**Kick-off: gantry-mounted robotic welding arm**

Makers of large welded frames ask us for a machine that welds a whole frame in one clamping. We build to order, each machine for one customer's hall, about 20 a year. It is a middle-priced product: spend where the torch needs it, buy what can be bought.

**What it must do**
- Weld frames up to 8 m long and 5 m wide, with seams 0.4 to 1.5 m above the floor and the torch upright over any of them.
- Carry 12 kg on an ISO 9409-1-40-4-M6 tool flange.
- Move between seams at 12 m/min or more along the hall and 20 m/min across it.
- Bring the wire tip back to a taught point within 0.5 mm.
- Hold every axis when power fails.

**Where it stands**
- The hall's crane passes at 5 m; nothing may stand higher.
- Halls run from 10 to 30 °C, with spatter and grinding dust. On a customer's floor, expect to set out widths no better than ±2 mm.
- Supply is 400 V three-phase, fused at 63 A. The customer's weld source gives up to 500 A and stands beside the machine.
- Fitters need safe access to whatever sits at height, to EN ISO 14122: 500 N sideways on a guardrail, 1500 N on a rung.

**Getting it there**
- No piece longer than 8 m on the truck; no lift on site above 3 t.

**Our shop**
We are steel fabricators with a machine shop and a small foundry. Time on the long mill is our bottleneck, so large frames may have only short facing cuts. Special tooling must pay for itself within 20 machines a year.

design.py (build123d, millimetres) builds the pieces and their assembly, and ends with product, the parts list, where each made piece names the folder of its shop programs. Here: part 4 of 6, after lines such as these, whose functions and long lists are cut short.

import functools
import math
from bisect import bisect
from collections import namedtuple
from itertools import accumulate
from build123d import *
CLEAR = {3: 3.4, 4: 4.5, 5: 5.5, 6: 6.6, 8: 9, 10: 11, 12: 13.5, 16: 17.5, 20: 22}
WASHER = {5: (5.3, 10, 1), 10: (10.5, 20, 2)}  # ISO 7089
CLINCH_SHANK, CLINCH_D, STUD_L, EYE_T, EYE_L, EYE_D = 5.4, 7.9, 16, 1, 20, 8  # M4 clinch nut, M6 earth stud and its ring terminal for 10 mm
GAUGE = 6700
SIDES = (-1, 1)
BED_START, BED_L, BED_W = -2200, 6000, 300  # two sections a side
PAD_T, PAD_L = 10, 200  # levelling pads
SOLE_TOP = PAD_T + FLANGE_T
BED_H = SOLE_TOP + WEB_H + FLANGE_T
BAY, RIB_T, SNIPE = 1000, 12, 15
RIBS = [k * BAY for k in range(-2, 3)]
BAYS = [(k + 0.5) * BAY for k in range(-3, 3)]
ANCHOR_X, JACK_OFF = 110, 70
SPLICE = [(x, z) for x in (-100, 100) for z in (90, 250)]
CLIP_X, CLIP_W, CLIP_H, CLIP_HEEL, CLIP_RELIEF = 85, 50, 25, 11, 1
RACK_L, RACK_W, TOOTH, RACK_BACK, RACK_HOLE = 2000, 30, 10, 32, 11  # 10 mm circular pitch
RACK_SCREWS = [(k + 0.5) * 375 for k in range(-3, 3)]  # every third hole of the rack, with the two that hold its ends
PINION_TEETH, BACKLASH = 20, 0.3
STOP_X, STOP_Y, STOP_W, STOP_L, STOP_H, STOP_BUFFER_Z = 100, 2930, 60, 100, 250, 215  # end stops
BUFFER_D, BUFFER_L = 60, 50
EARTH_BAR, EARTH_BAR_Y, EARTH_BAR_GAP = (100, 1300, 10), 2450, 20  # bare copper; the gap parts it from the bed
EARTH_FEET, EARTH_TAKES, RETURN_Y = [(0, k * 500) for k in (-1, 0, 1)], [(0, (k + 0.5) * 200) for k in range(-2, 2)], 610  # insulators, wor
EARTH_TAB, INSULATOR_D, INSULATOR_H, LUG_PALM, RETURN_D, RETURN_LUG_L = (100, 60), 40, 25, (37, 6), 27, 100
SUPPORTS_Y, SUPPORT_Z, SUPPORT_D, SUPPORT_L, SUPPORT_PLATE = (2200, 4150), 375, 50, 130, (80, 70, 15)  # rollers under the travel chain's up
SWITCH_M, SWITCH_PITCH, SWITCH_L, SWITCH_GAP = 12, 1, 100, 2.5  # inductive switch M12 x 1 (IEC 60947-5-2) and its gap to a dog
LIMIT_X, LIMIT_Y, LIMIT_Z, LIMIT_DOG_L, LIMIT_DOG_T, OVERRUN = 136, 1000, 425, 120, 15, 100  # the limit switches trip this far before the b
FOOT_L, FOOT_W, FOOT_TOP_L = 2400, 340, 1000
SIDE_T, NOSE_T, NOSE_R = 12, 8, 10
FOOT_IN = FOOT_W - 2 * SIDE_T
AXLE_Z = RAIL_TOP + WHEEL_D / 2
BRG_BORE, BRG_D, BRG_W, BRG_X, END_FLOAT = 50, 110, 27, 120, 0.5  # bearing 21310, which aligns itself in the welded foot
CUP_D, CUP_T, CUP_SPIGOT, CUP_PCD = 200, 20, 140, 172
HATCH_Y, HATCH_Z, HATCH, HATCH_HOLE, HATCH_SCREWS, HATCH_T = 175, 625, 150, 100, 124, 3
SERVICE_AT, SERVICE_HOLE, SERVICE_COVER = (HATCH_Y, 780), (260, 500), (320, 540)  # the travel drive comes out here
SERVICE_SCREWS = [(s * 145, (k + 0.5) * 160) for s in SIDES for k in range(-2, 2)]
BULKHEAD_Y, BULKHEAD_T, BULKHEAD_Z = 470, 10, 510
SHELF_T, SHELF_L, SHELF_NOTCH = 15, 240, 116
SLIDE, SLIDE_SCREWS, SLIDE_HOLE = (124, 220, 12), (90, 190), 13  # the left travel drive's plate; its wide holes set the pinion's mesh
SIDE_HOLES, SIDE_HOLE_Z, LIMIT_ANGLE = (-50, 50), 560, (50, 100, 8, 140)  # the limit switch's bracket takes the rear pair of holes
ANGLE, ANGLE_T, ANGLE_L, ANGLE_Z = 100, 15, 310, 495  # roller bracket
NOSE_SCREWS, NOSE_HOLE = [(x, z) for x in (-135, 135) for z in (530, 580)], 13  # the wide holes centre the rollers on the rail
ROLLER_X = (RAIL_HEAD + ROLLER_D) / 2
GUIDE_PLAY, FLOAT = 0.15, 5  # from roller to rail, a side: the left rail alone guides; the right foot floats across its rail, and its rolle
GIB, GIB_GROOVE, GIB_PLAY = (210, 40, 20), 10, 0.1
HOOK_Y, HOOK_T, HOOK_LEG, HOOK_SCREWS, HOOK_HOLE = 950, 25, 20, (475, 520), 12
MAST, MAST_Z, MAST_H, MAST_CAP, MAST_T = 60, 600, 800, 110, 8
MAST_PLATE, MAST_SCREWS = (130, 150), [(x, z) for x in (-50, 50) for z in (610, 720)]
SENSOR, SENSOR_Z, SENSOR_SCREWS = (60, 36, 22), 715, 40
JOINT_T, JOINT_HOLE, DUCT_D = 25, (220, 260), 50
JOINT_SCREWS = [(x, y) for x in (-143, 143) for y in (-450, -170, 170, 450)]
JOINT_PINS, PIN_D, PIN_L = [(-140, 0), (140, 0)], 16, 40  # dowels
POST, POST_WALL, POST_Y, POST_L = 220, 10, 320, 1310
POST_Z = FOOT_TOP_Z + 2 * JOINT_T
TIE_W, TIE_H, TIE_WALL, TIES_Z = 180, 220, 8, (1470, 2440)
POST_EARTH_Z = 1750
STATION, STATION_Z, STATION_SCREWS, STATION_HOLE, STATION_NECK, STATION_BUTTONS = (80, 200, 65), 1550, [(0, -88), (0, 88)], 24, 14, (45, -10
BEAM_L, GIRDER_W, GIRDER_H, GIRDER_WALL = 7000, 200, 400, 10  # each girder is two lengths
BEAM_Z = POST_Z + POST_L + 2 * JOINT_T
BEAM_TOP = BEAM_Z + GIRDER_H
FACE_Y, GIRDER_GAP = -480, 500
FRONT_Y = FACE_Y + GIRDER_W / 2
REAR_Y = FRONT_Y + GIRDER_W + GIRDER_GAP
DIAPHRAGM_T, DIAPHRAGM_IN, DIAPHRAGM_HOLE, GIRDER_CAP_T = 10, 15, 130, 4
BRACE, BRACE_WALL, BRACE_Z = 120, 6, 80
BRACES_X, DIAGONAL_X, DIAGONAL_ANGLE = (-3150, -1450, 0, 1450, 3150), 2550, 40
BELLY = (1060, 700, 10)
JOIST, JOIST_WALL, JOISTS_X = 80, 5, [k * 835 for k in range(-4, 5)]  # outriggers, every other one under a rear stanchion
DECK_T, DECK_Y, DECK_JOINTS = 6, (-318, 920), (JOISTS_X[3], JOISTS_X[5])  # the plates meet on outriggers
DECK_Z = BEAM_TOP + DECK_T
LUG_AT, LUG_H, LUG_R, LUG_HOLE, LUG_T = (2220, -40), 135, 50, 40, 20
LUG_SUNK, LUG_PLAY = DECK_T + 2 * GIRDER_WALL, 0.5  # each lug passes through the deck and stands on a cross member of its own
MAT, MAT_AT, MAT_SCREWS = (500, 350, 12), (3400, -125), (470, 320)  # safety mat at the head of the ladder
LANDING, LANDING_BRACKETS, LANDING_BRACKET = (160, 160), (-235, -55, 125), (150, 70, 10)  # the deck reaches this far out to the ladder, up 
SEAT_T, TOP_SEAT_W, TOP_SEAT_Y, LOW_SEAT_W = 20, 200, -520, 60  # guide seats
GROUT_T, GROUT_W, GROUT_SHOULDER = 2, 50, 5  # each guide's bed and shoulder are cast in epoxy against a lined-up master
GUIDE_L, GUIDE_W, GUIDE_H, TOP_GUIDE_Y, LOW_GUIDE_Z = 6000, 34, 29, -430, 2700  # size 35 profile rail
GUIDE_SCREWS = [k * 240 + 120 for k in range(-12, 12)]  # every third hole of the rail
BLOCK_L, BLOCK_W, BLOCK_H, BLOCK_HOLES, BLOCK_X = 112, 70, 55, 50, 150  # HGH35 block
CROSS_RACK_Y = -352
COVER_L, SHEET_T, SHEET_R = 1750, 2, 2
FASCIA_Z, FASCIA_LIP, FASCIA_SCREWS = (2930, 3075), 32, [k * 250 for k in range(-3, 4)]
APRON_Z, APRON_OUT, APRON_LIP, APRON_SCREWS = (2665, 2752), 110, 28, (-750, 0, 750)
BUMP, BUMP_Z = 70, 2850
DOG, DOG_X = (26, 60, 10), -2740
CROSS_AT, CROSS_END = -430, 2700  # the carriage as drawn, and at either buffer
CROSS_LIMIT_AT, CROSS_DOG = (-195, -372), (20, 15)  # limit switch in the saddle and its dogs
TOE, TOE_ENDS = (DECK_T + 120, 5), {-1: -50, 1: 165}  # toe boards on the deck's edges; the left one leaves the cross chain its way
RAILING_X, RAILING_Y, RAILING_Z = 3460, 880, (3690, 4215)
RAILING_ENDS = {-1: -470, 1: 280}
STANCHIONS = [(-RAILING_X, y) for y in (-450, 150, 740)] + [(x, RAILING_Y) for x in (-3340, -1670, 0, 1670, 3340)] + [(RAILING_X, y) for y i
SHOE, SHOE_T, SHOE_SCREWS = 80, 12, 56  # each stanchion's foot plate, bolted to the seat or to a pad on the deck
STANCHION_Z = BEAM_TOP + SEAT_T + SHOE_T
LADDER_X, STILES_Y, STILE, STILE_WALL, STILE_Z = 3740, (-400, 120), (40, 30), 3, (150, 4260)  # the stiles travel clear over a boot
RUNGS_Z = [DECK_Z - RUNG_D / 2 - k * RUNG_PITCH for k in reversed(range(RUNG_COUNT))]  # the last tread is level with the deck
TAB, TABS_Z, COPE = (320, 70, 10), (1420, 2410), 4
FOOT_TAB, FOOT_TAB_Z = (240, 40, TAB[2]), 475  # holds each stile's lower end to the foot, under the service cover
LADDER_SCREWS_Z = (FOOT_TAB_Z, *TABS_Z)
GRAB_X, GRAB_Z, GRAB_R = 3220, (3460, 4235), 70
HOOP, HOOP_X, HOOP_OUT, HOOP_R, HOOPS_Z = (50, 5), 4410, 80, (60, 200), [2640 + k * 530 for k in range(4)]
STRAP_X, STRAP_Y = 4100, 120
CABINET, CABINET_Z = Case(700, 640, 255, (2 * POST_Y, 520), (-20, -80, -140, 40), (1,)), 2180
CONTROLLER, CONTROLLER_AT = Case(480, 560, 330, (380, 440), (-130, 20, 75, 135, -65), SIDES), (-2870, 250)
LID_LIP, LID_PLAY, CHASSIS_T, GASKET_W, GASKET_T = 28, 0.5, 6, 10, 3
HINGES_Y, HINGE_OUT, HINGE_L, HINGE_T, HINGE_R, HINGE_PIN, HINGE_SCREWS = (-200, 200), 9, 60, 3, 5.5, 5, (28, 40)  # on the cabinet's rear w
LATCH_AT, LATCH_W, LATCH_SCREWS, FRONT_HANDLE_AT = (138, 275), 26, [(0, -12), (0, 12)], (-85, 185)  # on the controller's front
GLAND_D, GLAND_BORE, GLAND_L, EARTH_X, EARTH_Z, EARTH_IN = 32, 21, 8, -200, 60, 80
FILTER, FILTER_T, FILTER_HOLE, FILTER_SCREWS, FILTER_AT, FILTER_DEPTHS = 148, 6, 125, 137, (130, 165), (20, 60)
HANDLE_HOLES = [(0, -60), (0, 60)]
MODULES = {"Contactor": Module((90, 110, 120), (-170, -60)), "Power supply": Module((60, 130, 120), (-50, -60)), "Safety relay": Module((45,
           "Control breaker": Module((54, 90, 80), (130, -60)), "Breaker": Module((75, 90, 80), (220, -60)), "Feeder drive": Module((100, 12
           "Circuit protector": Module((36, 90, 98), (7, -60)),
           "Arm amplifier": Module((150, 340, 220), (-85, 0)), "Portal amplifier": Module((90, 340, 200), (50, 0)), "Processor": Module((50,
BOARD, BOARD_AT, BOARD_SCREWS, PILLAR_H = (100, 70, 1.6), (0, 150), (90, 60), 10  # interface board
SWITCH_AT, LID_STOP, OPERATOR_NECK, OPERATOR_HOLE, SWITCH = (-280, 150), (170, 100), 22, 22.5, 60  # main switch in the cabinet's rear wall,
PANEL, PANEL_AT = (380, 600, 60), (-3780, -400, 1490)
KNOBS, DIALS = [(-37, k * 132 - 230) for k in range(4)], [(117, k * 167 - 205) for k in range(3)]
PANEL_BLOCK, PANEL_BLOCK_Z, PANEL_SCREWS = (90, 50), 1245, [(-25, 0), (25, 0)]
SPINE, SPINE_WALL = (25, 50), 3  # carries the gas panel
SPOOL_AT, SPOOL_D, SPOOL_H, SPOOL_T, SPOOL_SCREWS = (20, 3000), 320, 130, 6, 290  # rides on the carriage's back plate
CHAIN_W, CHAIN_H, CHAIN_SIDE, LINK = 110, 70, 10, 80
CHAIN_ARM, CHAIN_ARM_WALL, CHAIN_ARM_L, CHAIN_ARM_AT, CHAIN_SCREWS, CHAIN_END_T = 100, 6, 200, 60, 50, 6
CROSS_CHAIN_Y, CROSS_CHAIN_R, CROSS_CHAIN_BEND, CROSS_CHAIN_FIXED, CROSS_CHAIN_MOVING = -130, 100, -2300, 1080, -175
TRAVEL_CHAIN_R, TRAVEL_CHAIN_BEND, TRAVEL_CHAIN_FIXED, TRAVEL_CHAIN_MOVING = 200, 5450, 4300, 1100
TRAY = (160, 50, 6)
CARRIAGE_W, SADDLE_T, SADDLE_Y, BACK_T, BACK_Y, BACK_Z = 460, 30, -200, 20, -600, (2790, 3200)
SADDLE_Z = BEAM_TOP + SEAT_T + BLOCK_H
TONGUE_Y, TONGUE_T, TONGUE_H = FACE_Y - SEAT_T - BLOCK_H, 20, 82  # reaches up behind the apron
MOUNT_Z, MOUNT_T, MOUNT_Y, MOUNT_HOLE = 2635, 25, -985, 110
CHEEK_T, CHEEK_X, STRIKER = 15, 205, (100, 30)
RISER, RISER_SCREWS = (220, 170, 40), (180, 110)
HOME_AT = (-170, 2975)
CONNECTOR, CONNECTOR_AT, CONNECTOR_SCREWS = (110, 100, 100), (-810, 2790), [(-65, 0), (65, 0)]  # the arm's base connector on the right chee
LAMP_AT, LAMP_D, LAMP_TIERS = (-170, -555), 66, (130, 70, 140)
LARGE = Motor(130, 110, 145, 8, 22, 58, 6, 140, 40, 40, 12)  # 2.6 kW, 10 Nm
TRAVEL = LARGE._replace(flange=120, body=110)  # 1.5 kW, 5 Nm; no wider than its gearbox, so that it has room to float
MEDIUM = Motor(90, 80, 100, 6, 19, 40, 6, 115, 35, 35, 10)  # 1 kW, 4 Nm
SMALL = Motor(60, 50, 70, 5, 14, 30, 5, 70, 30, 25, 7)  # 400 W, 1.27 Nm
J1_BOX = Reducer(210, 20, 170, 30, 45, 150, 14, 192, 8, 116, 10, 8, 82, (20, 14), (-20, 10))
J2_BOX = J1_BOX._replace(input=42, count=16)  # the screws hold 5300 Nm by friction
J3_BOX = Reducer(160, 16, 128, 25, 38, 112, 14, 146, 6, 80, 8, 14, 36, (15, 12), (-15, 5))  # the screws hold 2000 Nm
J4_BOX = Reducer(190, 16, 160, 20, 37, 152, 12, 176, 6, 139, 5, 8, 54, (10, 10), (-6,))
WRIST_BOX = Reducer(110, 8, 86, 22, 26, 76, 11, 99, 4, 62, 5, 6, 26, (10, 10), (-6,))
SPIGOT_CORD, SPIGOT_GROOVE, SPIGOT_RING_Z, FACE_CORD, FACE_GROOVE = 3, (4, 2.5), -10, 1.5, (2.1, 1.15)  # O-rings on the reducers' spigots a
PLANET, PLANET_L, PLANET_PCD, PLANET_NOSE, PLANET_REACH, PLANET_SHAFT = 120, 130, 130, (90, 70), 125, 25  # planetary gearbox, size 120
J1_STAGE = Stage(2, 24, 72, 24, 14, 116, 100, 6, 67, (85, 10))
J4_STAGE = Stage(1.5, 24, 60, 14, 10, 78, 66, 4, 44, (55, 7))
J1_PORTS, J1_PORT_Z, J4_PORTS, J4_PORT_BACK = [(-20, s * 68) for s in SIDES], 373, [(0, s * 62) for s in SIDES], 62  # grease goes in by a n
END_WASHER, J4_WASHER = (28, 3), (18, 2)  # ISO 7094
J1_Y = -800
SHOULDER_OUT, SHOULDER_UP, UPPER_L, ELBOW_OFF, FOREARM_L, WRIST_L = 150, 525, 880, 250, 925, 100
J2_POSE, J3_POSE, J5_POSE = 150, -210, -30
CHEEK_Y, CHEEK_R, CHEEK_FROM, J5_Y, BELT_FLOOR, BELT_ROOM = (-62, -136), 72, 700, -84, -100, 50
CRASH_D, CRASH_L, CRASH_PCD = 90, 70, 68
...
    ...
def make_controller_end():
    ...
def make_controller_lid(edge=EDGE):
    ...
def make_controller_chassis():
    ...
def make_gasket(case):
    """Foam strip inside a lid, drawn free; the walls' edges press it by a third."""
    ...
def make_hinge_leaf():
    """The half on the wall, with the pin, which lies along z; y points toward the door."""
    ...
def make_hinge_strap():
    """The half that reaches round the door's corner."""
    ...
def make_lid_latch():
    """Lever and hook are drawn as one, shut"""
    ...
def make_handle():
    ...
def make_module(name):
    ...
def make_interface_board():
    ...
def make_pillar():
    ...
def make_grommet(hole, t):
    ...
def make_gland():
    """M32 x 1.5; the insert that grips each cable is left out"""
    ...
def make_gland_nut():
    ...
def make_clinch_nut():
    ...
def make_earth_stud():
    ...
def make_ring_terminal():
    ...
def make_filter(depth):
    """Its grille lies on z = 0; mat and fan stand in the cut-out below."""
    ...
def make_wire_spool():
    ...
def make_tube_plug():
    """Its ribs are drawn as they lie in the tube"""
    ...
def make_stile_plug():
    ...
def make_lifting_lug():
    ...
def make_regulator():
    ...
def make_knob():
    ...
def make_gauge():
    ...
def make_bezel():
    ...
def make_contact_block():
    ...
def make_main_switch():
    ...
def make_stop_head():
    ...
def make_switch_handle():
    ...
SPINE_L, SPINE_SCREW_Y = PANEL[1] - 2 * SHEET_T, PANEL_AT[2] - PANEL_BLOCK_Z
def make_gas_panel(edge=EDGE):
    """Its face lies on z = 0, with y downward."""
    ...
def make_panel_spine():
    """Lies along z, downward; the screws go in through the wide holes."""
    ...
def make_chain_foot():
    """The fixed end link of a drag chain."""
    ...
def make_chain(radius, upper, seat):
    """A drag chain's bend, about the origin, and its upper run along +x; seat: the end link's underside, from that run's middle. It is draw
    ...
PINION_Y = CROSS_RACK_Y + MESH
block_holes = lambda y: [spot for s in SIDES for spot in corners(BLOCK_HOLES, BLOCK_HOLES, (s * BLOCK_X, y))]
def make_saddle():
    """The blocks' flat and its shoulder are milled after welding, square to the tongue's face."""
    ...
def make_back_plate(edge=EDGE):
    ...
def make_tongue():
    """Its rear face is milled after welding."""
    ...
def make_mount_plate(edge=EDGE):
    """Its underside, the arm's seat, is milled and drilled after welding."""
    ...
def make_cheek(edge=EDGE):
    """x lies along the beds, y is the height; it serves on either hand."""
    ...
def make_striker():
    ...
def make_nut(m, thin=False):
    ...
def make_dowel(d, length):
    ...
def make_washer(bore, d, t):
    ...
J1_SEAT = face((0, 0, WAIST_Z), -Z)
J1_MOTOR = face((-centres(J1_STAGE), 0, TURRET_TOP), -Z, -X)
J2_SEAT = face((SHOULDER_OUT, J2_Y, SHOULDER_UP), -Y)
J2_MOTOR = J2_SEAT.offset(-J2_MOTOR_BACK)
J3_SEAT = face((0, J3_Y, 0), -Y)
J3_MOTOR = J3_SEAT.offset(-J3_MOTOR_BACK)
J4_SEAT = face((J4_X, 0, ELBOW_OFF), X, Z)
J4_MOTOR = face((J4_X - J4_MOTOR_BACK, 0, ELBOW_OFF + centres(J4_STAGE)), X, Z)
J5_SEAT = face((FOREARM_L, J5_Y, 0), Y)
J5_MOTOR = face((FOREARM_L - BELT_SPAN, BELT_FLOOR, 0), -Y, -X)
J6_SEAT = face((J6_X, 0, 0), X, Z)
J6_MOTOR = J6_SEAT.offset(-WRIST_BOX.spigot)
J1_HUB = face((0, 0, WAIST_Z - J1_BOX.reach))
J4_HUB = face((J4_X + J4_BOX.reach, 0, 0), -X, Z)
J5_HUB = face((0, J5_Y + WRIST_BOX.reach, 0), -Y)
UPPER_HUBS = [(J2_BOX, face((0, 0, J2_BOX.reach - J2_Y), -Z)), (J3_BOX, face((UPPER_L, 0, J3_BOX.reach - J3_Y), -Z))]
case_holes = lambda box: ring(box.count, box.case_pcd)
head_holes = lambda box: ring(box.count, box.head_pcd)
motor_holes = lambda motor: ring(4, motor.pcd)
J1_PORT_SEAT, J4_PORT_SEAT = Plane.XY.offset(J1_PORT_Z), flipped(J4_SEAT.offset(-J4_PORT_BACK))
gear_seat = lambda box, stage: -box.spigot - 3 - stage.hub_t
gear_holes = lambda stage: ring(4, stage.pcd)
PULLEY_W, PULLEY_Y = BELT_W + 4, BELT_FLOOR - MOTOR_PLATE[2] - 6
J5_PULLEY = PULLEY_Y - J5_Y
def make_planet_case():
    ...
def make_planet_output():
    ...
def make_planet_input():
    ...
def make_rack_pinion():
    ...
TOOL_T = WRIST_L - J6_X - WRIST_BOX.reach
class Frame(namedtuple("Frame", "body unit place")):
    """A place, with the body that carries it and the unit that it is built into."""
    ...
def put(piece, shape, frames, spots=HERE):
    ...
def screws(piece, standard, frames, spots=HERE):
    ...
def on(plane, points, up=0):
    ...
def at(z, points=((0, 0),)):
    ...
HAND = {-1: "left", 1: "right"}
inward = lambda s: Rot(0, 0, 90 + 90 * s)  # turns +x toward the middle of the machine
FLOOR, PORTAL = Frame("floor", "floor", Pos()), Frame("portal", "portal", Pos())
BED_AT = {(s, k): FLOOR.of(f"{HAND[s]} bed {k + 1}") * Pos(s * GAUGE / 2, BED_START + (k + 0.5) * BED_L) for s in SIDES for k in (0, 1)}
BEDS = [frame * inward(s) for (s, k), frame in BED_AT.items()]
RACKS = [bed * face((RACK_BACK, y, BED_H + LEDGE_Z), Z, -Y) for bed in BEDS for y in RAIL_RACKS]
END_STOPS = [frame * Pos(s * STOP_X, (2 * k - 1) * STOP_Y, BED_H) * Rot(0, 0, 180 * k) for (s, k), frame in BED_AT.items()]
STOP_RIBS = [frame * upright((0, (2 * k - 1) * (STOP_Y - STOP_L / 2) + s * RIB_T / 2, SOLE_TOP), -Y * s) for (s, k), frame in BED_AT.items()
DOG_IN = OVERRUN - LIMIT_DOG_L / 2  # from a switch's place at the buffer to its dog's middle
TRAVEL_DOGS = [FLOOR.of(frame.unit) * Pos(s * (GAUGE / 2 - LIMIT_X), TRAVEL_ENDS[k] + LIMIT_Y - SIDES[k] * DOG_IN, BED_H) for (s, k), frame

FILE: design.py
EARTH = FLOOR.of("left bed 1") * Pos((BED_W - GAUGE) / 2 + EARTH_TAB_OUT, EARTH_BAR_Y, SOLE_TOP)
EARTH_TOP = INSULATOR_H + EARTH_BAR[2]
SUPPORTS = [FLOOR.of(BED_AT[-1, k].unit) * upright((-(GAUGE + BED_W) / 2, y, 0), -X) for k, y in enumerate(SUPPORTS_Y)]
FOOT = {s: PORTAL.of(f"{HAND[s]} foot") * Pos(s * GAUGE / 2, 0) for s in SIDES}
FEET, ENDS = list(FOOT.values()), [Rot(0, 0, 180), Rot(0, 0, 0)]
FRONT = {s: FOOT[s] * ENDS[0] for s in SIDES}
AXLES = [FOOT[s].of(f"{HAND[s]} {end} wheel") * face((0, y, AXLE_Z), X) for s in SIDES for end, y in zip(("front", "rear"), WHEELS_Y)]
WHEELS, RACES = [axle.of(body=axle.unit) for axle in AXLES], [Pos(0, 0, z) for z in (-AXLE_END, BRG_X)]
CUPS = [foot * upright((s * FOOT_W / 2, y, AXLE_Z), X * s) for foot in FEET for y in WHEELS_Y for s in SIDES]
foot_side = lambda s: upright(((s * (FOOT_W - SIDE_T) - SIDE_T) / 2, 0, 0), X)
HATCHES = [FOOT[s] * upright((-s * FOOT_W / 2, HATCH_Y, HATCH_Z), -X * s) for s in SIDES]
SERVICE = [FOOT[s] * upright((s * FOOT_W / 2, *SERVICE_AT), X * s) for s in SIDES]
HOOKS = [FOOT[s] * upright((0, end * HOOK_Y + s * HOOK_T / 2, 0), -Y * s) for s in SIDES for end in SIDES]
BRACKETS = [FOOT[s].of(f"{HAND[s]} {end} bracket") * turn * Pos(0, NOSE_T - FOOT_L / 2, ANGLE_Z) for s in SIDES for end, turn in zip(("rear", "front"), ENDS)]
FLOAT_AT = FOOT[1].of("right drive") * Pos(0, HATCH_Y, ANGLE_Z) * inward(1)  # only errors of gauge move it in its gibs: it stands at mid-stroke and counts with the portal
ROLLERS = [bracket * Pos(*spot) for pair, play in ((BRACKETS[:2], GUIDE_PLAY), (BRACKETS[2:], FLOAT)) for bracket in pair for spot in roller_spots(play)] + [FLOAT_AT * Pos(-ROLLER_X, 0)]
NOSE_SPOTS = [foot * end * spot for foot in FEET for end in ENDS for spot in on(NOSE_FACE, NOSE_SCREWS)]
MAST_AT = FRONT[1].of("mast") * Pos(0, FOOT_L / 2 + MAST_T + MAST / 2, MAST_Z)
LIMITS = [FOOT[s].of(f"{HAND[s]} limit") * Pos(-s * FOOT_IN / 2, LIMIT_Y, LIMIT_SHELF) * Rot(0, 0, -90 * s) for s in SIDES]
LIMIT_SEATS = [frame * face((0, FOOT_IN / 2 - LIMIT_X, 0), -Z) for frame in LIMITS]
SHELVES = {s: FOOT[s] * Pos(0, HATCH_Y, DRIVE_Z - SLIDE[2] - SHELF_T) * inward(s) for s in SIDES}
TRAVEL_PLATE = SHELVES[-1].of("left drive") * Pos(DRIVE_X, 0, SHELF_T)
GIBS = [SHELVES[1].of("right drive") * Pos(GIB_X, 0, SHELF_T) * end * Pos(0, GIB_Y) for end in ENDS]
SHELF_SPOTS, GIB_SPOTS = [TRAVEL_PLATE * spot for spot in at(SLIDE[2], corners(*SLIDE_SCREWS))], [gib * spot for gib in GIBS for spot in at(GIB[2], GIB_SCREWS)]
COLUMN = {s: FOOT[s].of(f"{HAND[s]} column") for s in SIDES}
COLUMNS, JOINTS_Z = list(COLUMN.values()), (POST_Z - JOINT_T, POST_Z + POST_L + JOINT_T)
STATIONS = [column * Pos(0, POST_Y, POST_Z) * STATION_SEAT for column in COLUMNS]
BEAM, RAILS, LADDER = PORTAL.of("beam"), PORTAL.of("guardrail"), PORTAL.of("ladder")
GIRDER_Z, MIDDLE_Y = BEAM_Z + GIRDER_H / 2, (FRONT_Y + REAR_Y) / 2
END_JOIST_X = (BEAM_L - JOIST) / 2 - 10  # under the end stanchions, with room for a weld before the girders' ends
OUTRIGGERS = [(x, REAR_Y) for x in (*JOISTS_X, -END_JOIST_X, END_JOIST_X)] + [(s * END_JOIST_X, FRONT_Y) for s in SIDES]  # the last two lie between the girders
CROSS_MEMBERS = [(x, BEAM_Z + BRACE_Z) for x in BRACES_X] + [(s * LUG_AT[0], DECK_Z - LUG_SUNK - BRACE / 2) for s in SIDES]
DIAPHRAGMS_X = [s * x - DIAPHRAGM_T / 2 for s in SIDES for x in (DIAPHRAGM_IN + DIAPHRAGM_T / 2, BEAM_L / 2 - DIAPHRAGM_IN - DIAPHRAGM_T / 2)]
GUIDES = [face((0, TOP_GUIDE_Y, BEAM_TOP + SEAT_T + GROUT_T)), upright((0, FACE_Y - SEAT_T - GROUT_T, LOW_GUIDE_Z), -Y)]
CROSS_RACKS = [BEAM * Pos(x, CROSS_RACK_Y, BEAM_TOP + SEAT_T) for x in RAIL_RACKS]
COVERS = [BEAM * Pos((k + 0.5) * COVER_L, 0) for k in range(-2, 2)]
BUMPS = [BEAM * upright((s * (CROSS_END + CARRIAGE_W / 2 + BUFFER_L), FACE_Y - BUMP / 2, BUMP_Z), -X * s) for s in SIDES]
POSTS_AT = [RAILS * Pos(x, y) * Rot(0, 0, 90 * (y == RAILING_Y)) for x, y in STANCHIONS]
SHOES_AT = [(LADDER if x == GRAB_X else RAILS) * Pos(x, y, STANCHION_Z - SHOE_T) for x, y in SHOES]
MAT_PLACE = PORTAL * Pos(*MAT_AT, DECK_Z)
DUCT_ENDS = [face((s * GAUGE / 2, REAR_Y, GIRDER_Z + up * (GIRDER_H / 2 - GIRDER_WALL)), Z * up) for s in SIDES for up in SIDES]
tabs = lambda roots, heights: [upright((x, y - s * STILE[1] / 2 + (1 - s) * TAB[2] / 2, z), -Y) for s, x, y in zip(SIDES, roots, STILES_Y) for z in heights]
TABS, FOOT_TABS = tabs(TAB_X, TABS_Z), tabs([FOOT_TAB_X] * 2, [FOOT_TAB_Z])
STRAPS = [Pos(STRAP_X, y + s * HOOP[1]) for s, y in zip(SIDES, CAGE_Y)] + [Pos(HOOP_X + HOOP[1], sum(CAGE_Y) / 2 + s * STRAP_Y) * Rot(0, 0, 90) for s in SIDES]
CABINET_AT = PORTAL.of("cabinet") * upright((-(GAUGE + POST) / 2, 0, CABINET_Z), -X)
CONTROL_AT = PORTAL.of("controller") * face((*CONTROLLER_AT, DECK_Z), Z, Y)
CASES = [(CABINET, CABINET_AT), (CONTROLLER, CONTROL_AT)]
case_ends = lambda case: [Plane.XZ.offset(y) for y in (case.length / 2 - SHEET_T, -case.length / 2)]
DOOR, CHASSIS_TOP = CABINET_AT.of("door") * Pos(0, 0, CABINET.depth), SHEET_T + CHASSIS_T
LID = CONTROL_AT.of("lid") * Pos(0, 0, CONTROLLER.depth)
HINGES = [CABINET_AT * face((HINGE_X, y, HINGE_Z), -Y, X) for y in HINGES_Y]
LEAF_SPOTS, STRAP_SPOTS = [CABINET_AT * seat for seat in LEAF_SEATS], [DOOR * spot for spot in on(Plane.XY, STRAP_HOLES)]
LATCH_SPOTS = [CONTROL_AT * spot for spot in on(LATCH_SEAT, LATCH_SCREWS)]
HANDLES = [LID, CONTROL_AT * FRONT_HANDLE]
GLANDS = [frame * face((x, end * (case.length / 2 - SHEET_T), z), -Y * end) for case, frame in CASES for end in SIDES for x, z in gland_spots(case)]
STUDS = ([frame * face((EARTH_X, end * (case.length / 2 - SHEET_T), EARTH_Z), -Y * end, Z) for case, frame in CASES for end in SIDES]
         + [lid * face((*lid_earth(case), -SHEET_T), -Z, -Y) for case, lid in ((CABINET, DOOR), (CONTROLLER, LID))])
POST_EARTH = COLUMN[-1] * face((-POST / 2, POST_Y, POST_EARTH_Z), -X, -Y)
FILTERS = [CONTROL_AT * vent for vent in VENTS]
CLINCHES = ([frame * flipped(spot.offset(-2 * SHEET_T - LID_PLAY)) for case, frame in CASES for spot in lid_screws(case)]
            + [frame * spot for frame in FILTERS for spot in on(face((0, 0, -SHEET_T), -Z), FILTER_HOLES)]
            + [spot * face((0, 0, -SHEET_T), -Z) for spot in LEAF_SPOTS + STRAP_SPOTS + LATCH_SPOTS])
GAS = PORTAL.of("gas panel") * face(PANEL_AT, Y)
fittings = lambda spots: [face((*spot, 0), -Z) for spot in spots]
CARRIAGE = Frame("carriage", "carriage", Pos(CROSS_AT, 0))
DRIVE_PLATE = CARRIAGE.of("cross drive") * Pos(0, PINION_Y, SADDLE_Z + SADDLE_T)
LAMP = CARRIAGE * Pos(*LAMP_AT, SADDLE_Z + SADDLE_T)
SPOOL = CARRIAGE * upright((SPOOL_AT[0], BACK_Y - BACK_T, SPOOL_AT[1]), -Y)
BASE_CONNECTOR = CARRIAGE * upright((CHEEK_X - CHEEK_T / 2, *CONNECTOR_AT), -X)
HOME = CARRIAGE * upright((HOME_AT[0], TOP_SEAT_Y - SHEET_T - DOG[2] - SWITCH_GAP, HOME_AT[1]), -Y)
LIMIT_SWITCHES = [seat * face((0, 0, LIMIT_SHELF - LIMIT_Z), -Z) for seat in LIMIT_SEATS] + [CARRIAGE * Pos(*CROSS_LIMIT_AT, BEAM_TOP + SEAT_T + CROSS_DOG[1] + SWITCH_GAP)]
SWITCH_NUTS = [*LIMIT_SEATS, CARRIAGE * Pos(*CROSS_LIMIT_AT, SADDLE_Z + SADDLE_T), CARRIAGE * upright((HOME_AT[0], BACK_Y - BACK_T, HOME_AT[1]), -Y)]
TRAY_X = -(GAUGE + BED_W + TRAY[0]) / 2
TRAVEL_CHAIN = PORTAL * face((TRAY_X, TRAVEL_CHAIN_BEND, TRAY[2] + CHAIN_H / 2 + TRAVEL_CHAIN_R), Z, -Y)

CROSS_CHAIN = CARRIAGE * Pos(CROSS_CHAIN_BEND - CROSS_AT, CROSS_CHAIN_Y, DECK_Z + CHAIN_H / 2 + CROSS_CHAIN_R)
TRAVEL_RUN, CROSS_RUN = TRAVEL_CHAIN_BEND - TRAVEL_CHAIN_MOVING, CROSS_AT + CROSS_CHAIN_MOVING - CROSS_CHAIN_BEND
CHAIN_FEET = [FLOOR * face((TRAY_X, TRAVEL_CHAIN_FIXED, TRAY[2]), Z, -Y), PORTAL * Pos(CROSS_CHAIN_FIXED, CROSS_CHAIN_Y, DECK_Z)]
CHAIN_ARMS = [FOOT[-1] * face((-FOOT_W / 2, TRAVEL_CHAIN_MOVING, TRAY[2] + CHAIN_H + 2 * TRAVEL_CHAIN_R + CHAIN_ARM / 2), -X, Y),
              CARRIAGE * upright((CROSS_CHAIN_MOVING, CROSS_CHAIN_Y + CHAIN_ARM_AT, SADDLE_Z + SADDLE_T + CHAIN_ARM / 2), -Y)]
TRAVEL_SEAT, CROSS_SEAT = CHAIN_H / 2 - CHAIN_END_T, SADDLE_Z + SADDLE_T + CHAIN_ARM - CROSS_CHAIN.place.position.Z - CROSS_CHAIN_R
CHAIN_ENDS = [*(foot * Pos(0, 0, CHAIN_END_T) for foot in CHAIN_FEET), TRAVEL_CHAIN * face((TRAVEL_RUN, 0, TRAVEL_CHAIN_R + TRAVEL_SEAT), -Z), CROSS_CHAIN * Pos(CROSS_RUN, 0, CROSS_CHAIN_R + CROSS_SEAT + CHAIN_END_T)]

BASE = Frame("carriage", "J1", face((CROSS_AT, J1_Y, MOUNT_Z), -Z, -Y).location)
TURRET = BASE.of(body="turret")
SHOULDER = TURRET.of("J2", "upper arm") * Pos(SHOULDER_OUT, 0, SHOULDER_UP) * Rot(0, J2_POSE, 0)
UPPER = SHOULDER * face((0, 0, 0), -Y, Z)
ELBOW = SHOULDER.of("J3", "elbow") * Pos(0, 0, UPPER_L) * Rot(0, J3_POSE, 0)
FOREARM = ELBOW.of("J4", "forearm") * Pos(0, 0, ELBOW_OFF)
WRIST = FOREARM.of("J5", "wrist") * Pos(FOREARM_L, 0, 0) * Rot(0, J5_POSE, 0)
TOOL = WRIST.of("J6", "tool") * face((0, 0, 0), X, Z)
FLANGE, SENSOR_AT, HOLDER = (TOOL * Pos(0, 0, z) for z in (WRIST_L - TOOL_T, WRIST_L, WRIST_L + CRASH_L))
HUBS = {"J1": BASE * J1_HUB, "J2": UPPER * UPPER_HUBS[0][1], "J3": UPPER.of("J3") * UPPER_HUBS[1][1], "J4": FOREARM * J4_HUB, "J5": WRIST * J5_HUB, "J6": FLANGE * flipped(Plane.XY)}
SEATS = {"J1": TURRET * J1_SEAT, "J2": TURRET.of("J2") * J2_SEAT, "J3": ELBOW * J3_SEAT, "J4": ELBOW.of("J4") * J4_SEAT, "J5": FOREARM.of("J5") * J5_SEAT, "J6": WRIST.of("J6") * J6_SEAT}
BOXES = dict(zip(SEATS, (J1_BOX, J2_BOX, J3_BOX, J4_BOX, WRIST_BOX, WRIST_BOX)))
OUTPUTS = {j: HUBS[j] * face((0, 0, BOXES[j].reach), -Z) for j in SEATS}
PLANETS = [FOOT[s].of(f"{HAND[s]} drive") * face((-s * DRIVE_X, HATCH_Y, DRIVE_Z), -Z, X * s) for s in SIDES] + [DRIVE_PLATE * face((0, 0, RISER[2]), -Z, Y)]
PINIONS = [frame.of(body=frame.unit + " pinion") * Rot(0, 0, turn) for frame, turn in zip(PLANETS, (180 / PINION_TEETH, 180 / PINION_TEETH, 0))]
KEY_AT = {"J2": 180, "J6": -90}  # these motors are turned to face their cables
MOTORS = {TRAVEL: [frame * Pos(0, 0, -PLANET_L) for frame in PLANETS[:2]], LARGE: [PLANETS[2] * Pos(0, 0, -PLANET_L), TURRET * J1_MOTOR, TURRET.of("J2") * J2_MOTOR * Rot(0, 0, KEY_AT["J2"])], MEDIUM: [ELBOW * J3_MOTOR],
          SMALL: [ELBOW.of("J4") * J4_MOTOR, FOREARM.of("J5") * J5_MOTOR, WRIST.of("J6") * J6_MOTOR * Rot(0, 0, KEY_AT["J6"])]}
MOTOR = {frame.unit: frame for frames in MOTORS.values() for frame in frames}
STAGES = {"J1": J1_STAGE, "J4": J4_STAGE}
ROTOR = {unit: frame.of(body=unit + " rotor") * Rot(0, 0, 180 / STAGES[unit].pinion if unit in STAGES else 0) for unit, frame in MOTOR.items()}
INPUT = {j: SEATS[j].of(body=j + (" input" if j in (*STAGES, "J5") else " rotor")) * Rot(0, 0, KEY_AT.get(j, 0)) for j in SEATS}
GEAR = {j: INPUT[j] * face((0, 0, gear_seat(BOXES[j], stage)), -Z) for j, stage in STAGES.items()}
PULLEYS = [ROTOR["J5"] * Pos(0, 0, BELT_FLOOR - PULLEY_Y), INPUT["J5"] * face((0, 0, J5_PULLEY), -Z)]
SHAFT_ENDS = [frame * Pos(0, 0, PLANET_REACH - 1) for frame in PINIONS] + [ROTOR["J1"] * Pos(0, 0, LARGE.reach + 1)]
GREASE_PORTS = [[TURRET * spot for spot in on(J1_PORT_SEAT, J1_PORTS)], [ELBOW * spot for spot in on(J4_PORT_SEAT, J4_PORTS)]]
FACE_RING_Z = FACE_CORD / 2 - FACE_GROOVE[1]
rotors = lambda motor: [ROTOR[frame.unit] for frame in MOTORS[motor]]
flange_screws = lambda motor: on(face((0, 0, -motor.flange_t), -Z), motor_holes(motor))
case_screws = lambda box: at(box.flange_t, case_holes(box))
race_rows = lambda box: [Pos(0, 0, z) for z in box.rows]
hub_screws = lambda box, t: on(face((0, 0, -t), -Z), head_holes(box))
gear_screws = lambda stage: at(stage.width - stage.screw - 1, gear_holes(stage))
pick = lambda frames, *joints: [frames[j] for j in joints]

if __name__ == "__main__":
    assembly = Compound(children=[
        # beds
        *put("Bed sole", make_bed_sole(), BEDS, at(SOLE_TOP)),  # Bed sole
        *put("Bed web", make_bed_web(), BEDS, at(SOLE_TOP)),  # Bed web
        *put("Bed top", make_bed_top(), BEDS, at(BED_H)),  # Bed top
        *put("Bed rib", make_bed_rib(), [bed * upright((0, y + s * RIB_T / 2, SOLE_TOP), -Y * s) for bed in BEDS for y in RIBS for s in SIDES] + STOP_RIBS),  # Bed rib
        *put("Bed end", make_bed_end(), BEDS, [upright((0, s * BED_INNER_L / 2, 0), Y * s) for s in SIDES]),  # Bed end
        *put("End stop", make_end_stop(), END_STOPS),  # End stop
        *put("Travel dog", make_travel_dog(), TRAVEL_DOGS),  # Travel dog
        *put("Earth tab", make_earth_tab(), EARTH, at(0, EARTH_FEET)),  # Earth tab
        *put("Insulator", make_insulator(), EARTH, at(0, EARTH_FEET)),  # Insulator
        *put("Earth bar", make_earth_bar(), EARTH, at(INSULATOR_H)),  # Earth bar
        *screws("Insulator screw", "ISO4762 M8x20", EARTH, at(EARTH_TOP, EARTH_FEET)),  # Insulator screw
        *put("Return lug", make_return_lug(), EARTH, at(EARTH_TOP, [(0, RETURN_Y)])),  # Return lug
        *screws("Return bolt", "ISO4017 M12x30", EARTH, at(EARTH_TOP + LUG_PALM[1], [(0, RETURN_Y)])),  # Return bolt
        *put("Return nut", make_nut(12), EARTH * face((0, RETURN_Y, INSULATOR_H), -Z)),  # Return nut
        *put("Support plate", make_support_plate(), SUPPORTS),  # Support plate
        *put("Support roller", make_support_roller(), SUPPORTS, at(SUPPORT_PLATE[2], [(0, SUPPORT_Z)])),  # Support roller
        *put("Chain tray", make_chain_tray(), BED_AT[-1, 1] * Pos(-(BED_W + TRAY[0]) / 2, 0) * Rot(0, 0, 90)),  # Chain tray
        *put("Levelling pad", make_levelling_pad(), BEDS, at(0, [(0, y + JACK_OFF / 2) for y in BAYS])),  # Levelling pad
        *put("Anchor", make_anchor(), BEDS, at(SOLE_TOP, ANCHORS)),  # Anchor
        *screws("Jack screw", "ISO4017 M16x40", BEDS, at(PAD_T + 40, JACKS)),  # Jack screw
        *put("Jack nut", make_nut(16), BEDS, at(SOLE_TOP, JACKS)),  # Jack nut
        *screws("Splice bolt", "ISO4017 M20x65", [BED_AT[s, 0] for s in SIDES], on(upright((0, BED_INNER_L / 2, 0), -Y), SPLICE)),  # Splice bolt
        *put("Splice nut", make_nut(20), [BED_AT[s, 1] for s in SIDES], on(upright((0, -BED_INNER_L / 2, 0), Y), SPLICE)),  # Splice nut
        *put("Rail", make_rail(), BEDS, at(BED_H)),  # Rail
        *put("Rail clip", make_rail_clip(), BEDS, [Pos(x, y, BED_H) * Rot(0, 0, 180 * (x < 0)) for x, y in CLIP_HOLES]),  # Rail clip
        *screws("Clip screw", "ISO4017 M12x40", BEDS, at(BED_H + CLIP_H, CLIP_HOLES)),  # Clip screw
        *put("Rack", make_rack(), RACKS + CROSS_RACKS),  # Rack
        *screws("Rack screw", "ISO4762 M8x35", RACKS + CROSS_RACKS, at(RACK_W - 10, [(x, RACK_HOLE) for x in RACK_SCREWS])),  # Rack screw
        *put("Buffer", make_buffer(), [stop * upright((0, STOP_L / 2, STOP_BUFFER_Z), Y) for stop in END_STOPS] + BUMPS),  # Buffer
        # feet
        *put("Foot side", make_foot_side(), [FOOT[s] * foot_side(-s) for s in SIDES]),  # Foot side
        *put("Outer side", make_outer_side(), [FOOT[s] * foot_side(s) for s in SIDES]),  # Outer side
        *put("Rear nose", make_nose(), FEET),  # Rear nose
        *put("Sensor nose", make_sensor_nose(), FRONT[-1]),  # Sensor nose
        *put("Mast nose", make_mast_nose(), FRONT[1]),  # Mast nose
        *put("Bulkhead", make_bulkhead(), FEET, [upright((0, s * BULKHEAD_Y + BULKHEAD_T / 2, BULKHEAD_Z), -Y) for s in SIDES]),  # Bulkhead
        *put("Drive shelf", make_drive_shelf(), SHELVES[-1]),  # Drive shelf
        *put("Slide shelf", make_slide_shelf(), SHELVES[1]),  # Slide shelf
        *put("Tapped flange", make_tapped_flange(), [foot * face((0, 0, JOINTS_Z[0]), -Z, -X) for foot in FEET] + [foot.of("beam") * Pos(0, 0, JOINTS_Z[1]) for foot in FEET]),  # Tapped flange
        *put("Panel block", make_panel_block(), FOOT[-1] * face((-FOOT_W / 2, PANEL_AT[1] + PANEL[2] / 2, PANEL_BLOCK_Z), -X, Z)),  # Panel block
        *put("Chain arm", make_chain_arm(), CHAIN_ARMS),  # Chain arm
        *put("Foot tab", make_foot_tab(), PORTAL.of("right foot"), FOOT_TABS),  # Foot tab
        *put("Roller bracket", make_roller_bracket(), BRACKETS[:2]),  # Roller bracket
        *put("Catch bracket", make_catch_bracket(), BRACKETS[2:]),  # Catch bracket
        *put("Nose washer", make_washer(*WASHER[10]), NOSE_SPOTS),  # Nose washer
        *screws("Nose screw", "ISO4762 M10x25", NOSE_SPOTS, at(WASHER[10][2])),  # Nose screw
        *put("Side roller", make_side_roller(), ROLLERS, [flipped(Plane.XY)]),  # Side roller
        *put("Roller nut", make_nut(16, thin=True), ROLLERS, at(ANGLE_T)),  # Roller nut
        *put("Axle", make_axle(), WHEELS),  # Axle
        *put("Wheel", make_wheel(), WHEELS),  # Wheel
        *put("Inner race", make_inner_race(), WHEELS, RACES),  # Inner race
        *put("Outer race", make_outer_race(), AXLES, RACES),  # Outer race
        *put("Bearing cup", make_bearing_cup(), CUPS),  # Bearing cup
        *screws("Cup screw", "ISO4762 M10x30", CUPS, at(CUP_T - 4, ring(6, CUP_PCD))),  # Cup screw
        *put("Hatch", make_hatch(), HATCHES),  # Hatch
        *screws("Hatch screw", "ISO7380 M6x12", HATCHES, at(HATCH_T, corners(HATCH_SCREWS, HATCH_SCREWS))),  # Hatch screw
        *put("Service cover", make_service_cover(), SERVICE),  # Service cover
        *screws("Service screw", "ISO7380 M6x12", SERVICE, at(HATCH_T, SERVICE_SCREWS)),  # Service screw
        *put("Rail hook", make_hook(), HOOKS),  # Rail hook
        *screws("Hook screw", "ISO4762 M10x30", HOOKS, [face((FOOT_W / 2 + HOOK_LEG, z, HOOK_T / 2), X) for z in HOOK_SCREWS]),  # Hook screw
        *put("Limit bracket", make_limit_bracket(), LIMITS),  # Limit bracket
        *screws("Limit screw", "ISO4762 M8x20", [frame.of(FOOT[s].unit) for s, frame in zip(SIDES, LIMITS)], [face((x, -SIDE_T, SIDE_HOLE_Z - LIMIT_SHELF), -Y) for x in SIDE_HOLES]),  # Limit screw
        *put("Limit switch", make_switch(), LIMIT_SWITCHES),  # Limit switch
        *put("Switch nut", make_nut(SWITCH_M, thin=True), SWITCH_NUTS),  # Switch nut
        *put("Mast plate", make_mast_plate(), FRONT[1].of("mast") * NOSE_FACE),  # Mast plate
        *put("Mast", make_mast(), MAST_AT),  # Mast
        *put("Mast cap", make_mast_cap(), MAST_AT, at(MAST_H)),  # Mast cap
        *screws("Mast screw", "ISO4762 M8x16", FRONT[1], on(NOSE_FACE, MAST_SCREWS, MAST_T)),  # Mast screw
        *put("Range sensor", make_range_sensor(), FRONT[-1] * NOSE_FACE),  # Range sensor
        *screws("Sensor screw", "ISO4762 M5x16", FRONT[-1], on(NOSE_FACE, SENSOR_HOLES, SENSOR[2] - 12)),  # Sensor screw
        # rack drives
        *put("Planetary case", make_planet_case(), PLANETS),  # Planetary case
        *put("Planetary output", make_planet_output(), PINIONS),  # Planetary output
        *put("Planetary input", make_planet_input(), [frame.of(body=frame.unit + " rotor") for frame in PLANETS]),  # Planetary input
        *put("Rack pinion", make_rack_pinion(), PINIONS),  # Rack pinion
        *put("End washer", make_washer(CLEAR[8], *END_WASHER), SHAFT_ENDS),  # End washer
        *screws("End screw", "ISO4762 M8x20", SHAFT_ENDS, at(END_WASHER[1])),  # End screw
        *put("Travel plate", make_travel_plate(), TRAVEL_PLATE),  # Travel plate
        *put("Float slide", make_float_slide(), FLOAT_AT),  # Float slide
        *put("Slide gib", make_slide_gib(), GIBS),  # Slide gib
        *screws("Travel screw", "ISO4762 M8x25", PLANETS[:2], at(SLIDE[2], planet_holes())),  # Travel screw
        *put("Shelf washer", make_washer(*WASHER[10]), SHELF_SPOTS + GIB_SPOTS),  # Shelf washer
        *screws("Shelf screw", "ISO4762 M10x30", SHELF_SPOTS, at(WASHER[10][2])),  # Shelf screw
        *screws("Gib screw", "ISO4762 M10x35", GIB_SPOTS, at(WASHER[10][2])),  # Gib screw
        *screws("Gearbox screw", "ISO4762 M8x45", PLANETS[2], at(RISER[2] - 10, planet_holes())),  # Gearbox screw
        # columns and beam
        *put("Column flange", make_column_flange(), COLUMNS, at(JOINTS_Z[0]) + [face((0, 0, JOINTS_Z[1]), -Z, -X)]),  # Column flange
        *put("Front post", make_front_post(), COLUMN[-1] * Pos(0, -POST_Y, POST_Z)),  # Front post
        *put("Cabinet post", make_cabinet_post(), COLUMN[-1] * Pos(0, POST_Y, POST_Z)),  # Cabinet post
        *put("Post", make_post(), COLUMN[1] * Pos(0, -POST_Y, POST_Z)),  # Post
        *put("Station post", make_station_post(), COLUMN[1] * Pos(0, POST_Y, POST_Z)),  # Station post
        *put("Stop station", make_stop_station(), STATIONS),  # Stop station
        *put("Station button", make_station_button(), STATIONS, at(STATION[2], [(0, STATION_BUTTONS[0])])),  # Station button
        *screws("Station screw", "ISO4762 M5x16", STATIONS, at(6, STATION_SCREWS)),  # Station screw
        *put("Tie", make_tie(), COLUMNS, [upright((0, POST_Y - POST / 2, z), -Y) for z in TIES_Z]),  # Tie
        *put("Ladder tab", make_ladder_tab(), PORTAL.of("right column"), TABS),  # Ladder tab
        *put("Joint dowel", make_dowel(PIN_D, PIN_L), FEET + [foot.of("beam") * Pos(0, 0, JOINTS_Z[1] - JOINTS_Z[0]) for foot in FEET], at(JOINTS_Z[0] - PIN_L / 2, JOINT_PINS)),  # Joint dowel
        *screws("Foot bolt", "ISO4762 M20x45", COLUMNS, at(POST_Z, JOINT_SCREWS)),  # Foot bolt
        *screws("Beam bolt", "ISO4762 M20x45", COLUMNS, on(face((0, 0, POST_Z + POST_L), -Z), JOINT_SCREWS)),  # Beam bolt
        *put("Front girder", make_front_girder(), BEAM, at(GIRDER_Z, [(s * BEAM_L / 4, FRONT_Y) for s in SIDES])),  # Front girder
        *put("Rear girder", make_rear_girder(), BEAM, [Pos(s * BEAM_L / 4, REAR_Y, GIRDER_Z) * inward(-s) for s in SIDES]),  # Rear girder
        *put("Diaphragm", make_diaphragm(), BEAM, [upright((x, y, GIRDER_Z), X) for y in (FRONT_Y, REAR_Y) for x in DIAPHRAGMS_X]),  # Diaphragm
        *put("Girder cap", make_girder_cap(), BEAM, [upright((s * BEAM_L / 2, y, GIRDER_Z), X * s) for y in (FRONT_Y, REAR_Y) for s in SIDES]),  # Girder cap
        *put("Cross member", make_cross_member(), BEAM, [upright((x, FRONT_Y + GIRDER_W / 2, z), Y) for x, z in CROSS_MEMBERS]),  # Cross member
        *put("Diagonal", make_diagonal(), BEAM, [upright((s * DIAGONAL_X, MIDDLE_Y, BEAM_Z + BRACE_Z), Y).location * inward(s) * Rot(0, DIAGONAL_ANGLE, 0) for s in SIDES]),  # Diagonal
        *put("Belly plate", make_belly_plate(), BEAM * Pos(0, MIDDLE_Y, BEAM_Z - BELLY[2])),  # Belly plate
        *put("Outrigger", make_outrigger(), BEAM, [upright((x, y + GIRDER_W / 2, BEAM_TOP - JOIST / 2), Y) for x, y in OUTRIGGERS]),  # Outrigger
        *put("Left deck", make_left_deck(), BEAM, at(BEAM_TOP)),  # Left deck
        *put("Middle deck", make_middle_deck(), BEAM, at(BEAM_TOP)),  # Middle deck
        *put("Right deck", make_right_deck(), BEAM, at(BEAM_TOP)),  # Right deck
        *put("Deck bracket", make_deck_bracket(), BEAM, [upright((END_JOIST_X + JOIST / 2, y, BEAM_TOP), -Y) for y in LANDING_BRACKETS]),  # Deck bracket
        *put("Rear toe board", make_rear_toe_board(), BEAM * upright((0, DECK_Y[1], BEAM_TOP), Y)),  # Rear toe board
        *put("Left toe board", make_left_toe_board(), BEAM * upright((-BEAM_L / 2, (TOE_ENDS[-1] + DECK_Y[1]) / 2, BEAM_TOP), -X)),  # Left toe board
        *put("Right toe board", make_right_toe_board(), BEAM * upright((BEAM_L / 2, (TOE_ENDS[1] + DECK_Y[1]) / 2, BEAM_TOP), X)),  # Right toe board
        *put("Lifting lug", make_lifting_lug(), BEAM, [upright((s * LUG_AT[0], LUG_AT[1] + LUG_T / 2, DECK_Z), -Y) for s in SIDES]),  # Lifting lug
        *put("Deck grommet", make_grommet(DUCT_D, GIRDER_WALL), BEAM, DUCT_ENDS),  # Deck grommet
        *put("Safety mat", make_safety_mat(), MAT_PLACE),  # Safety mat
        *screws("Mat screw", "ISO7380 M6x12", MAT_PLACE, at(MAT[2] - 6, corners(*MAT_SCREWS))),  # Mat screw
        *put("Left seat", make_left_seat(), BEAM, at(BEAM_TOP)),  # Left seat
        *put("Right seat", make_right_seat(), BEAM, at(BEAM_TOP)),  # Right seat

        *put("Low seat", make_low_seat(), BEAM * GUIDES[1].offset(-SEAT_T - GROUT_T)),  # Low seat
        *put("Buffer block", make_buffer_block(), BUMPS),  # Buffer block
        *put("Stanchion pad", make_stanchion_pad(), BEAM, at(DECK_Z, [(x, y) for x, y in SHOES if y > DECK_Y[0]])),  # Stanchion pad
        *put("Cross dog", make_cross_dog(), BEAM, at(BEAM_TOP + SEAT_T, [(s * (CROSS_END - DOG_IN) + CROSS_LIMIT_AT[0], CROSS_LIMIT_AT[1]) for s in SIDES])),  # Cross dog
        *put("Guide bed", make_guide_bed(), BEAM, GUIDES),  # Guide bed
        *put("Guide rail", make_guide_rail(), BEAM, GUIDES),  # Guide rail
        *screws("Guide screw", "ISO4762 M8x35", BEAM, [spot for guide in GUIDES for spot in on(guide, [(x, 0) for x in GUIDE_SCREWS], GUIDE_H - 12)]),  # Guide screw
        *put("Guide block", make_guide_block(), CARRIAGE, [spot for guide in GUIDES for spot in on(guide, [(s * BLOCK_X, 0) for s in SIDES])]),  # Guide block
        *put("Fascia", make_fascia(), COVERS),  # Fascia
        *screws("Fascia screw", "ISO7380 M6x12", COVERS, [upright((x, TOP_SEAT_Y - SHEET_T, BEAM_TOP + SEAT_T / 2), -Y) for x in FASCIA_SCREWS]),  # Fascia screw
        *put("Home dog", make_home_dog(), BEAM * upright((DOG_X, TOP_SEAT_Y - SHEET_T, HOME_AT[1]), -Y)),  # Home dog
        *put("Apron", make_apron(), COVERS),  # Apron
        *screws("Apron screw", "ISO7380 M6x12", COVERS, [upright((x, FACE_Y - SHEET_T, APRON_SCREW_Z), -Y) for x in APRON_SCREWS]),  # Apron screw
        # guardrail and ladder
        *put("Lower stanchion", make_lower_stanchion(), POSTS_AT, at(STANCHION_Z)),  # Lower stanchion
        *put("Upper stanchion", make_upper_stanchion(), POSTS_AT, at(RAILING_Z[0])),  # Upper stanchion
        *put("Left railing", make_left_railing(), RAILS, [Pos(0, 0, z) for z in RAILING_Z]),  # Left railing
        *put("Right railing", make_right_railing(), RAILS, [Pos(0, 0, z) for z in RAILING_Z]),  # Right railing
        *put("Tube plug", make_tube_plug(), RAILS, [upright((s * RAILING_X, RAILING_ENDS[s], z), -Y) for s in SIDES for z in RAILING_Z]),  # Tube plug
        *put("Stanchion foot", make_stanchion_foot(), SHOES_AT),  # Stanchion foot
        *screws("Stanchion screw", "ISO4762 M8x25", SHOES_AT, at(SHOE_T, shoe_holes())),  # Stanchion screw
        *put("Stile", make_stile(), LADDER, [Pos(LADDER_X, y) * Rot(0, 0, 90 + 90 * s) for s, y in zip(SIDES, STILES_Y)]),  # Stile
        *put("Stile plug", make_stile_plug(), LADDER, at(STILE_Z[1], [(LADDER_X, y) for y in STILES_Y])),  # Stile plug
        *put("Rung", make_rung(), LADDER, [face((LADDER_X, STILES_Y[0] + STILE[1] / 2, z), Y) for z in RUNGS_Z]),  # Rung
        *put("Grab rail", make_grab_rail(), LADDER, [Pos(0, y) for y in STILES_Y]),  # Grab rail
        *put("Grab bar", make_grab_bar(), LADDER, [upright((GRAB_X, y, GRAB_Z[0]), X) for y in STILES_Y]),  # Grab bar
        *put("Hoop", make_hoop(), LADDER, [Pos(0, 0, z) for z in HOOPS_Z]),  # Hoop
        *put("Strap", make_strap(), LADDER * Pos(0, 0, HOOPS_Z[0] - HOOP[0] / 2 + 5), STRAPS),  # Strap
        *screws("Ladder screw", "ISO4762 M10x16", LADDER, [upright((LADDER_X, y - s * (STILE[1] / 2 - STILE_WALL), z), Y * s) for s, y in zip(SIDES, STILES_Y) for z in LADDER_SCREWS_Z]),  # Ladder screw
        # cabinet, controller, gas panel, chains
        *put("Cabinet body", make_cabinet_body(), CABINET_AT),  # Cabinet body
        *put("Cabinet end", make_cabinet_end(), CABINET_AT, case_ends(CABINET)),  # Cabinet end
        *put("Cabinet chassis", make_cabinet_chassis(), CABINET_AT, at(SHEET_T)),  # Cabinet chassis
        *screws("Cabinet screw", "ISO4762 M10x20", CABINET_AT, at(CHASSIS_TOP, corners(*CABINET.fixings))),  # Cabinet screw
        *put("Cabinet door", make_cabinet_door(), DOOR * flipped(Plane.XY)),  # Cabinet door
        *put("Door gasket", make_gasket(CABINET), DOOR, at(-SHEET_T)),  # Door gasket
        *put("Hinge leaf", make_hinge_leaf(), HINGES),  # Hinge leaf
        *put("Hinge strap", make_hinge_strap(), HINGES),  # Hinge strap
        *screws("Hinge screw", "ISO7380 M4x8", LEAF_SPOTS + STRAP_SPOTS, at(HINGE_T)),  # Hinge screw
        *put("Main switch", make_main_switch(), CABINET_AT * SWITCH_SEAT),  # Main switch
        *put("Switch handle", make_switch_handle(), CABINET_AT * SWITCH_SEAT),  # Switch handle
        *put("Stop contacts", make_contact_block(), LID, at(0, [LID_STOP])),  # Stop contacts
        *put("Stop button", make_stop_head(), LID, at(0, [LID_STOP])),  # Stop button
        *put("Contactor", make_module("Contactor"), CABINET_AT, at(CHASSIS_TOP)),  # Contactor
        *put("Power supply", make_module("Power supply"), CABINET_AT, at(CHASSIS_TOP)),  # Power supply
        *put("Safety relay", make_module("Safety relay"), CABINET_AT, at(CHASSIS_TOP)),  # Safety relay
        *put("Breaker", make_module("Breaker"), CABINET_AT, at(CHASSIS_TOP)),  # Breaker
        *put("Control breaker", make_module("Control breaker"), CABINET_AT, at(CHASSIS_TOP)),  # Control breaker
        *put("Feeder drive", make_module("Feeder drive"), CABINET_AT, at(CHASSIS_TOP)),  # Feeder drive
        *put("Circuit protector", make_module("Circuit protector"), CABINET_AT, at(CHASSIS_TOP)),  # Circuit protector
        *put("Board pillar", make_pillar(), CABINET_AT, at(CHASSIS_TOP, corners(*BOARD_SCREWS, BOARD_AT))),  # Board pillar
        *put("Interface board", make_interface_board(), CABINET_AT, at(CHASSIS_TOP + PILLAR_H, [BOARD_AT])),  # Interface board
        *screws("Board screw", "ISO4762 M3x6", CABINET_AT, at(CHASSIS_TOP + PILLAR_H + BOARD[2], corners(*BOARD_SCREWS, BOARD_AT))),  # Board screw
        *put("Controller body", make_controller_body(), CONTROL_AT),  # Controller body
        *put("Controller end", make_controller_end(), CONTROL_AT, case_ends(CONTROLLER)),  # Controller end
        *put("Controller chassis", make_controller_chassis(), CONTROL_AT, at(SHEET_T)),  # Controller chassis
        *screws("Controller screw", "ISO4762 M6x16", CONTROL_AT, at(CHASSIS_TOP, corners(*CONTROLLER.fixings))),  # Controller screw
        *put("Controller lid", make_controller_lid(), LID * flipped(Plane.XY)),  # Controller lid
        *put("Lid gasket", make_gasket(CONTROLLER), LID, at(-SHEET_T)),  # Lid gasket
        *put("Lid latch", make_lid_latch(), CONTROL_AT * LATCH_SEAT),  # Lid latch
        *screws("Latch screw", "ISO7380 M4x8", LATCH_SPOTS, at(HINGE_T)),  # Latch screw
        *put("Handle", make_handle(), HANDLES),  # Handle
        *screws("Handle screw", "ISO4762 M6x12", HANDLES, on(face((0, 0, -SHEET_T), -Z), HANDLE_HOLES)),  # Handle screw
        *put("Arm amplifier", make_module("Arm amplifier"), CONTROL_AT, at(CHASSIS_TOP)),  # Arm amplifier
        *put("Portal amplifier", make_module("Portal amplifier"), CONTROL_AT, at(CHASSIS_TOP)),  # Portal amplifier
        *put("Processor", make_module("Processor"), CONTROL_AT, at(CHASSIS_TOP)),  # Processor
        *screws("Module screw", "ISO4762 M5x10", [(CABINET_AT if name in CABINET_MODULES else CONTROL_AT) * Pos(*spot, CHASSIS_TOP + 5) for name in MODULES for spot in module_holes(MODULES[name])]),  # Module screw
        *screws("Lid screw", "ISO7380 M4x8", [frame * spot for case, frame in CASES for spot in lid_screws(case)]),  # Lid screw
        *put("Clinch nut", make_clinch_nut(), CLINCHES),  # Clinch nut
        *put("Gland", make_gland(), GLANDS),  # Gland
        *put("Gland nut", make_gland_nut(), GLANDS),  # Gland nut
        *put("Earth stud", make_earth_stud(), STUDS, at(-SHEET_T)),  # Earth stud
        *put("Ring terminal", make_ring_terminal(), [*STUDS, POST_EARTH]),  # Ring terminal
        *put("Earth nut", make_nut(6), STUDS, at(EYE_T)),  # Earth nut
        *screws("Earth screw", "ISO4762 M6x10", POST_EARTH, at(EYE_T)),  # Earth screw
        *put("Outlet filter", make_filter(FILTER_DEPTHS[0]), FILTERS[0]),  # Outlet filter
        *put("Filter fan", make_filter(FILTER_DEPTHS[1]), FILTERS[1]),  # Filter fan
        *screws("Filter screw", "ISO7380 M4x12", FILTERS, at(FILTER_T, FILTER_HOLES)),  # Filter screw
        *put("Wire spool", make_wire_spool(), SPOOL),  # Wire spool
        *screws("Spool screw", "ISO4762 M6x16", SPOOL, at(SPOOL_T, corners(SPOOL_SCREWS, SPOOL_SCREWS))),  # Spool screw
        *put("Gas panel", make_gas_panel(), GAS),  # Gas panel
        *put("Panel spine", make_panel_spine(), GAS * face(((PANEL[0] - SPINE[0]) / 2 - SHEET_T, 0, PANEL[2] / 2), Y)),  # Panel spine
        *put("Regulator", make_regulator(), GAS, fittings(KNOBS)),  # Regulator
        *put("Blue knob", make_knob(), GAS, fittings(KNOBS[:1] + KNOBS[2:])),  # Blue knob
        *put("Brass knob", make_knob(), GAS, fittings(KNOBS[1:2])),  # Brass knob
        *put("Gauge", make_gauge(), GAS, fittings(DIALS)),  # Gauge
        *put("Bezel", make_bezel(), GAS, fittings(DIALS)),  # Bezel
        *screws("Panel screw", "ISO4762 M8x20", GAS, on(face((PANEL[0] / 2 - SHEET_T - SPINE_WALL, SPINE_SCREW_Y, PANEL[2] / 2), -X), PANEL_SCREWS)),  # Panel screw
        *put("Travel chain", make_chain(TRAVEL_CHAIN_R, TRAVEL_RUN, TRAVEL_SEAT), TRAVEL_CHAIN),  # Travel chain
        *put("Cross chain", make_chain(CROSS_CHAIN_R, CROSS_RUN, CROSS_SEAT), CROSS_CHAIN),  # Cross chain
        *put("Chain foot", make_chain_foot(), CHAIN_FEET),  # Chain foot
        *screws("Chain screw", "ISO4762 M6x12", CHAIN_ENDS, at(0, [(0, s * CHAIN_SCREWS / 2) for s in SIDES])),  # Chain screw
        # carriage
        *put("Saddle", make_saddle(), CARRIAGE, at(SADDLE_Z)),  # Saddle
        *put("Back plate", make_back_plate(), CARRIAGE * upright((0, BACK_Y, 0), -Y)),  # Back plate
        *put("Tongue", make_tongue(), CARRIAGE * upright((0, TONGUE_Y - GROUT_T, 0), -Y)),  # Tongue
        *put("Mount plate", make_mount_plate(), CARRIAGE, at(MOUNT_Z)),  # Mount plate
        *put("Mount grommet", make_grommet(MOUNT_HOLE, MOUNT_T), CARRIAGE, at(MOUNT_Z, [(0, J1_Y)])),  # Mount grommet
        *put("Cheek", make_cheek(), CARRIAGE, [upright((s * CHEEK_X - CHEEK_T / 2, 0, 0), X) for s in SIDES]),  # Cheek
        *put("Striker", make_striker(), CARRIAGE * Pos(0, BACK_Y + STRIKER[0] / 2, BUMP_Z)),  # Striker
        *screws("Saddle screw", "ISO4762 M8x40", CARRIAGE, at(SADDLE_Z + SADDLE_T, block_holes(TOP_GUIDE_Y))),  # Saddle screw
        *screws("Tongue screw", "ISO4762 M8x30", CARRIAGE, on(upright((0, TONGUE_Y, 0), -Y), block_holes(LOW_GUIDE_Z), TONGUE_T)),  # Tongue screw
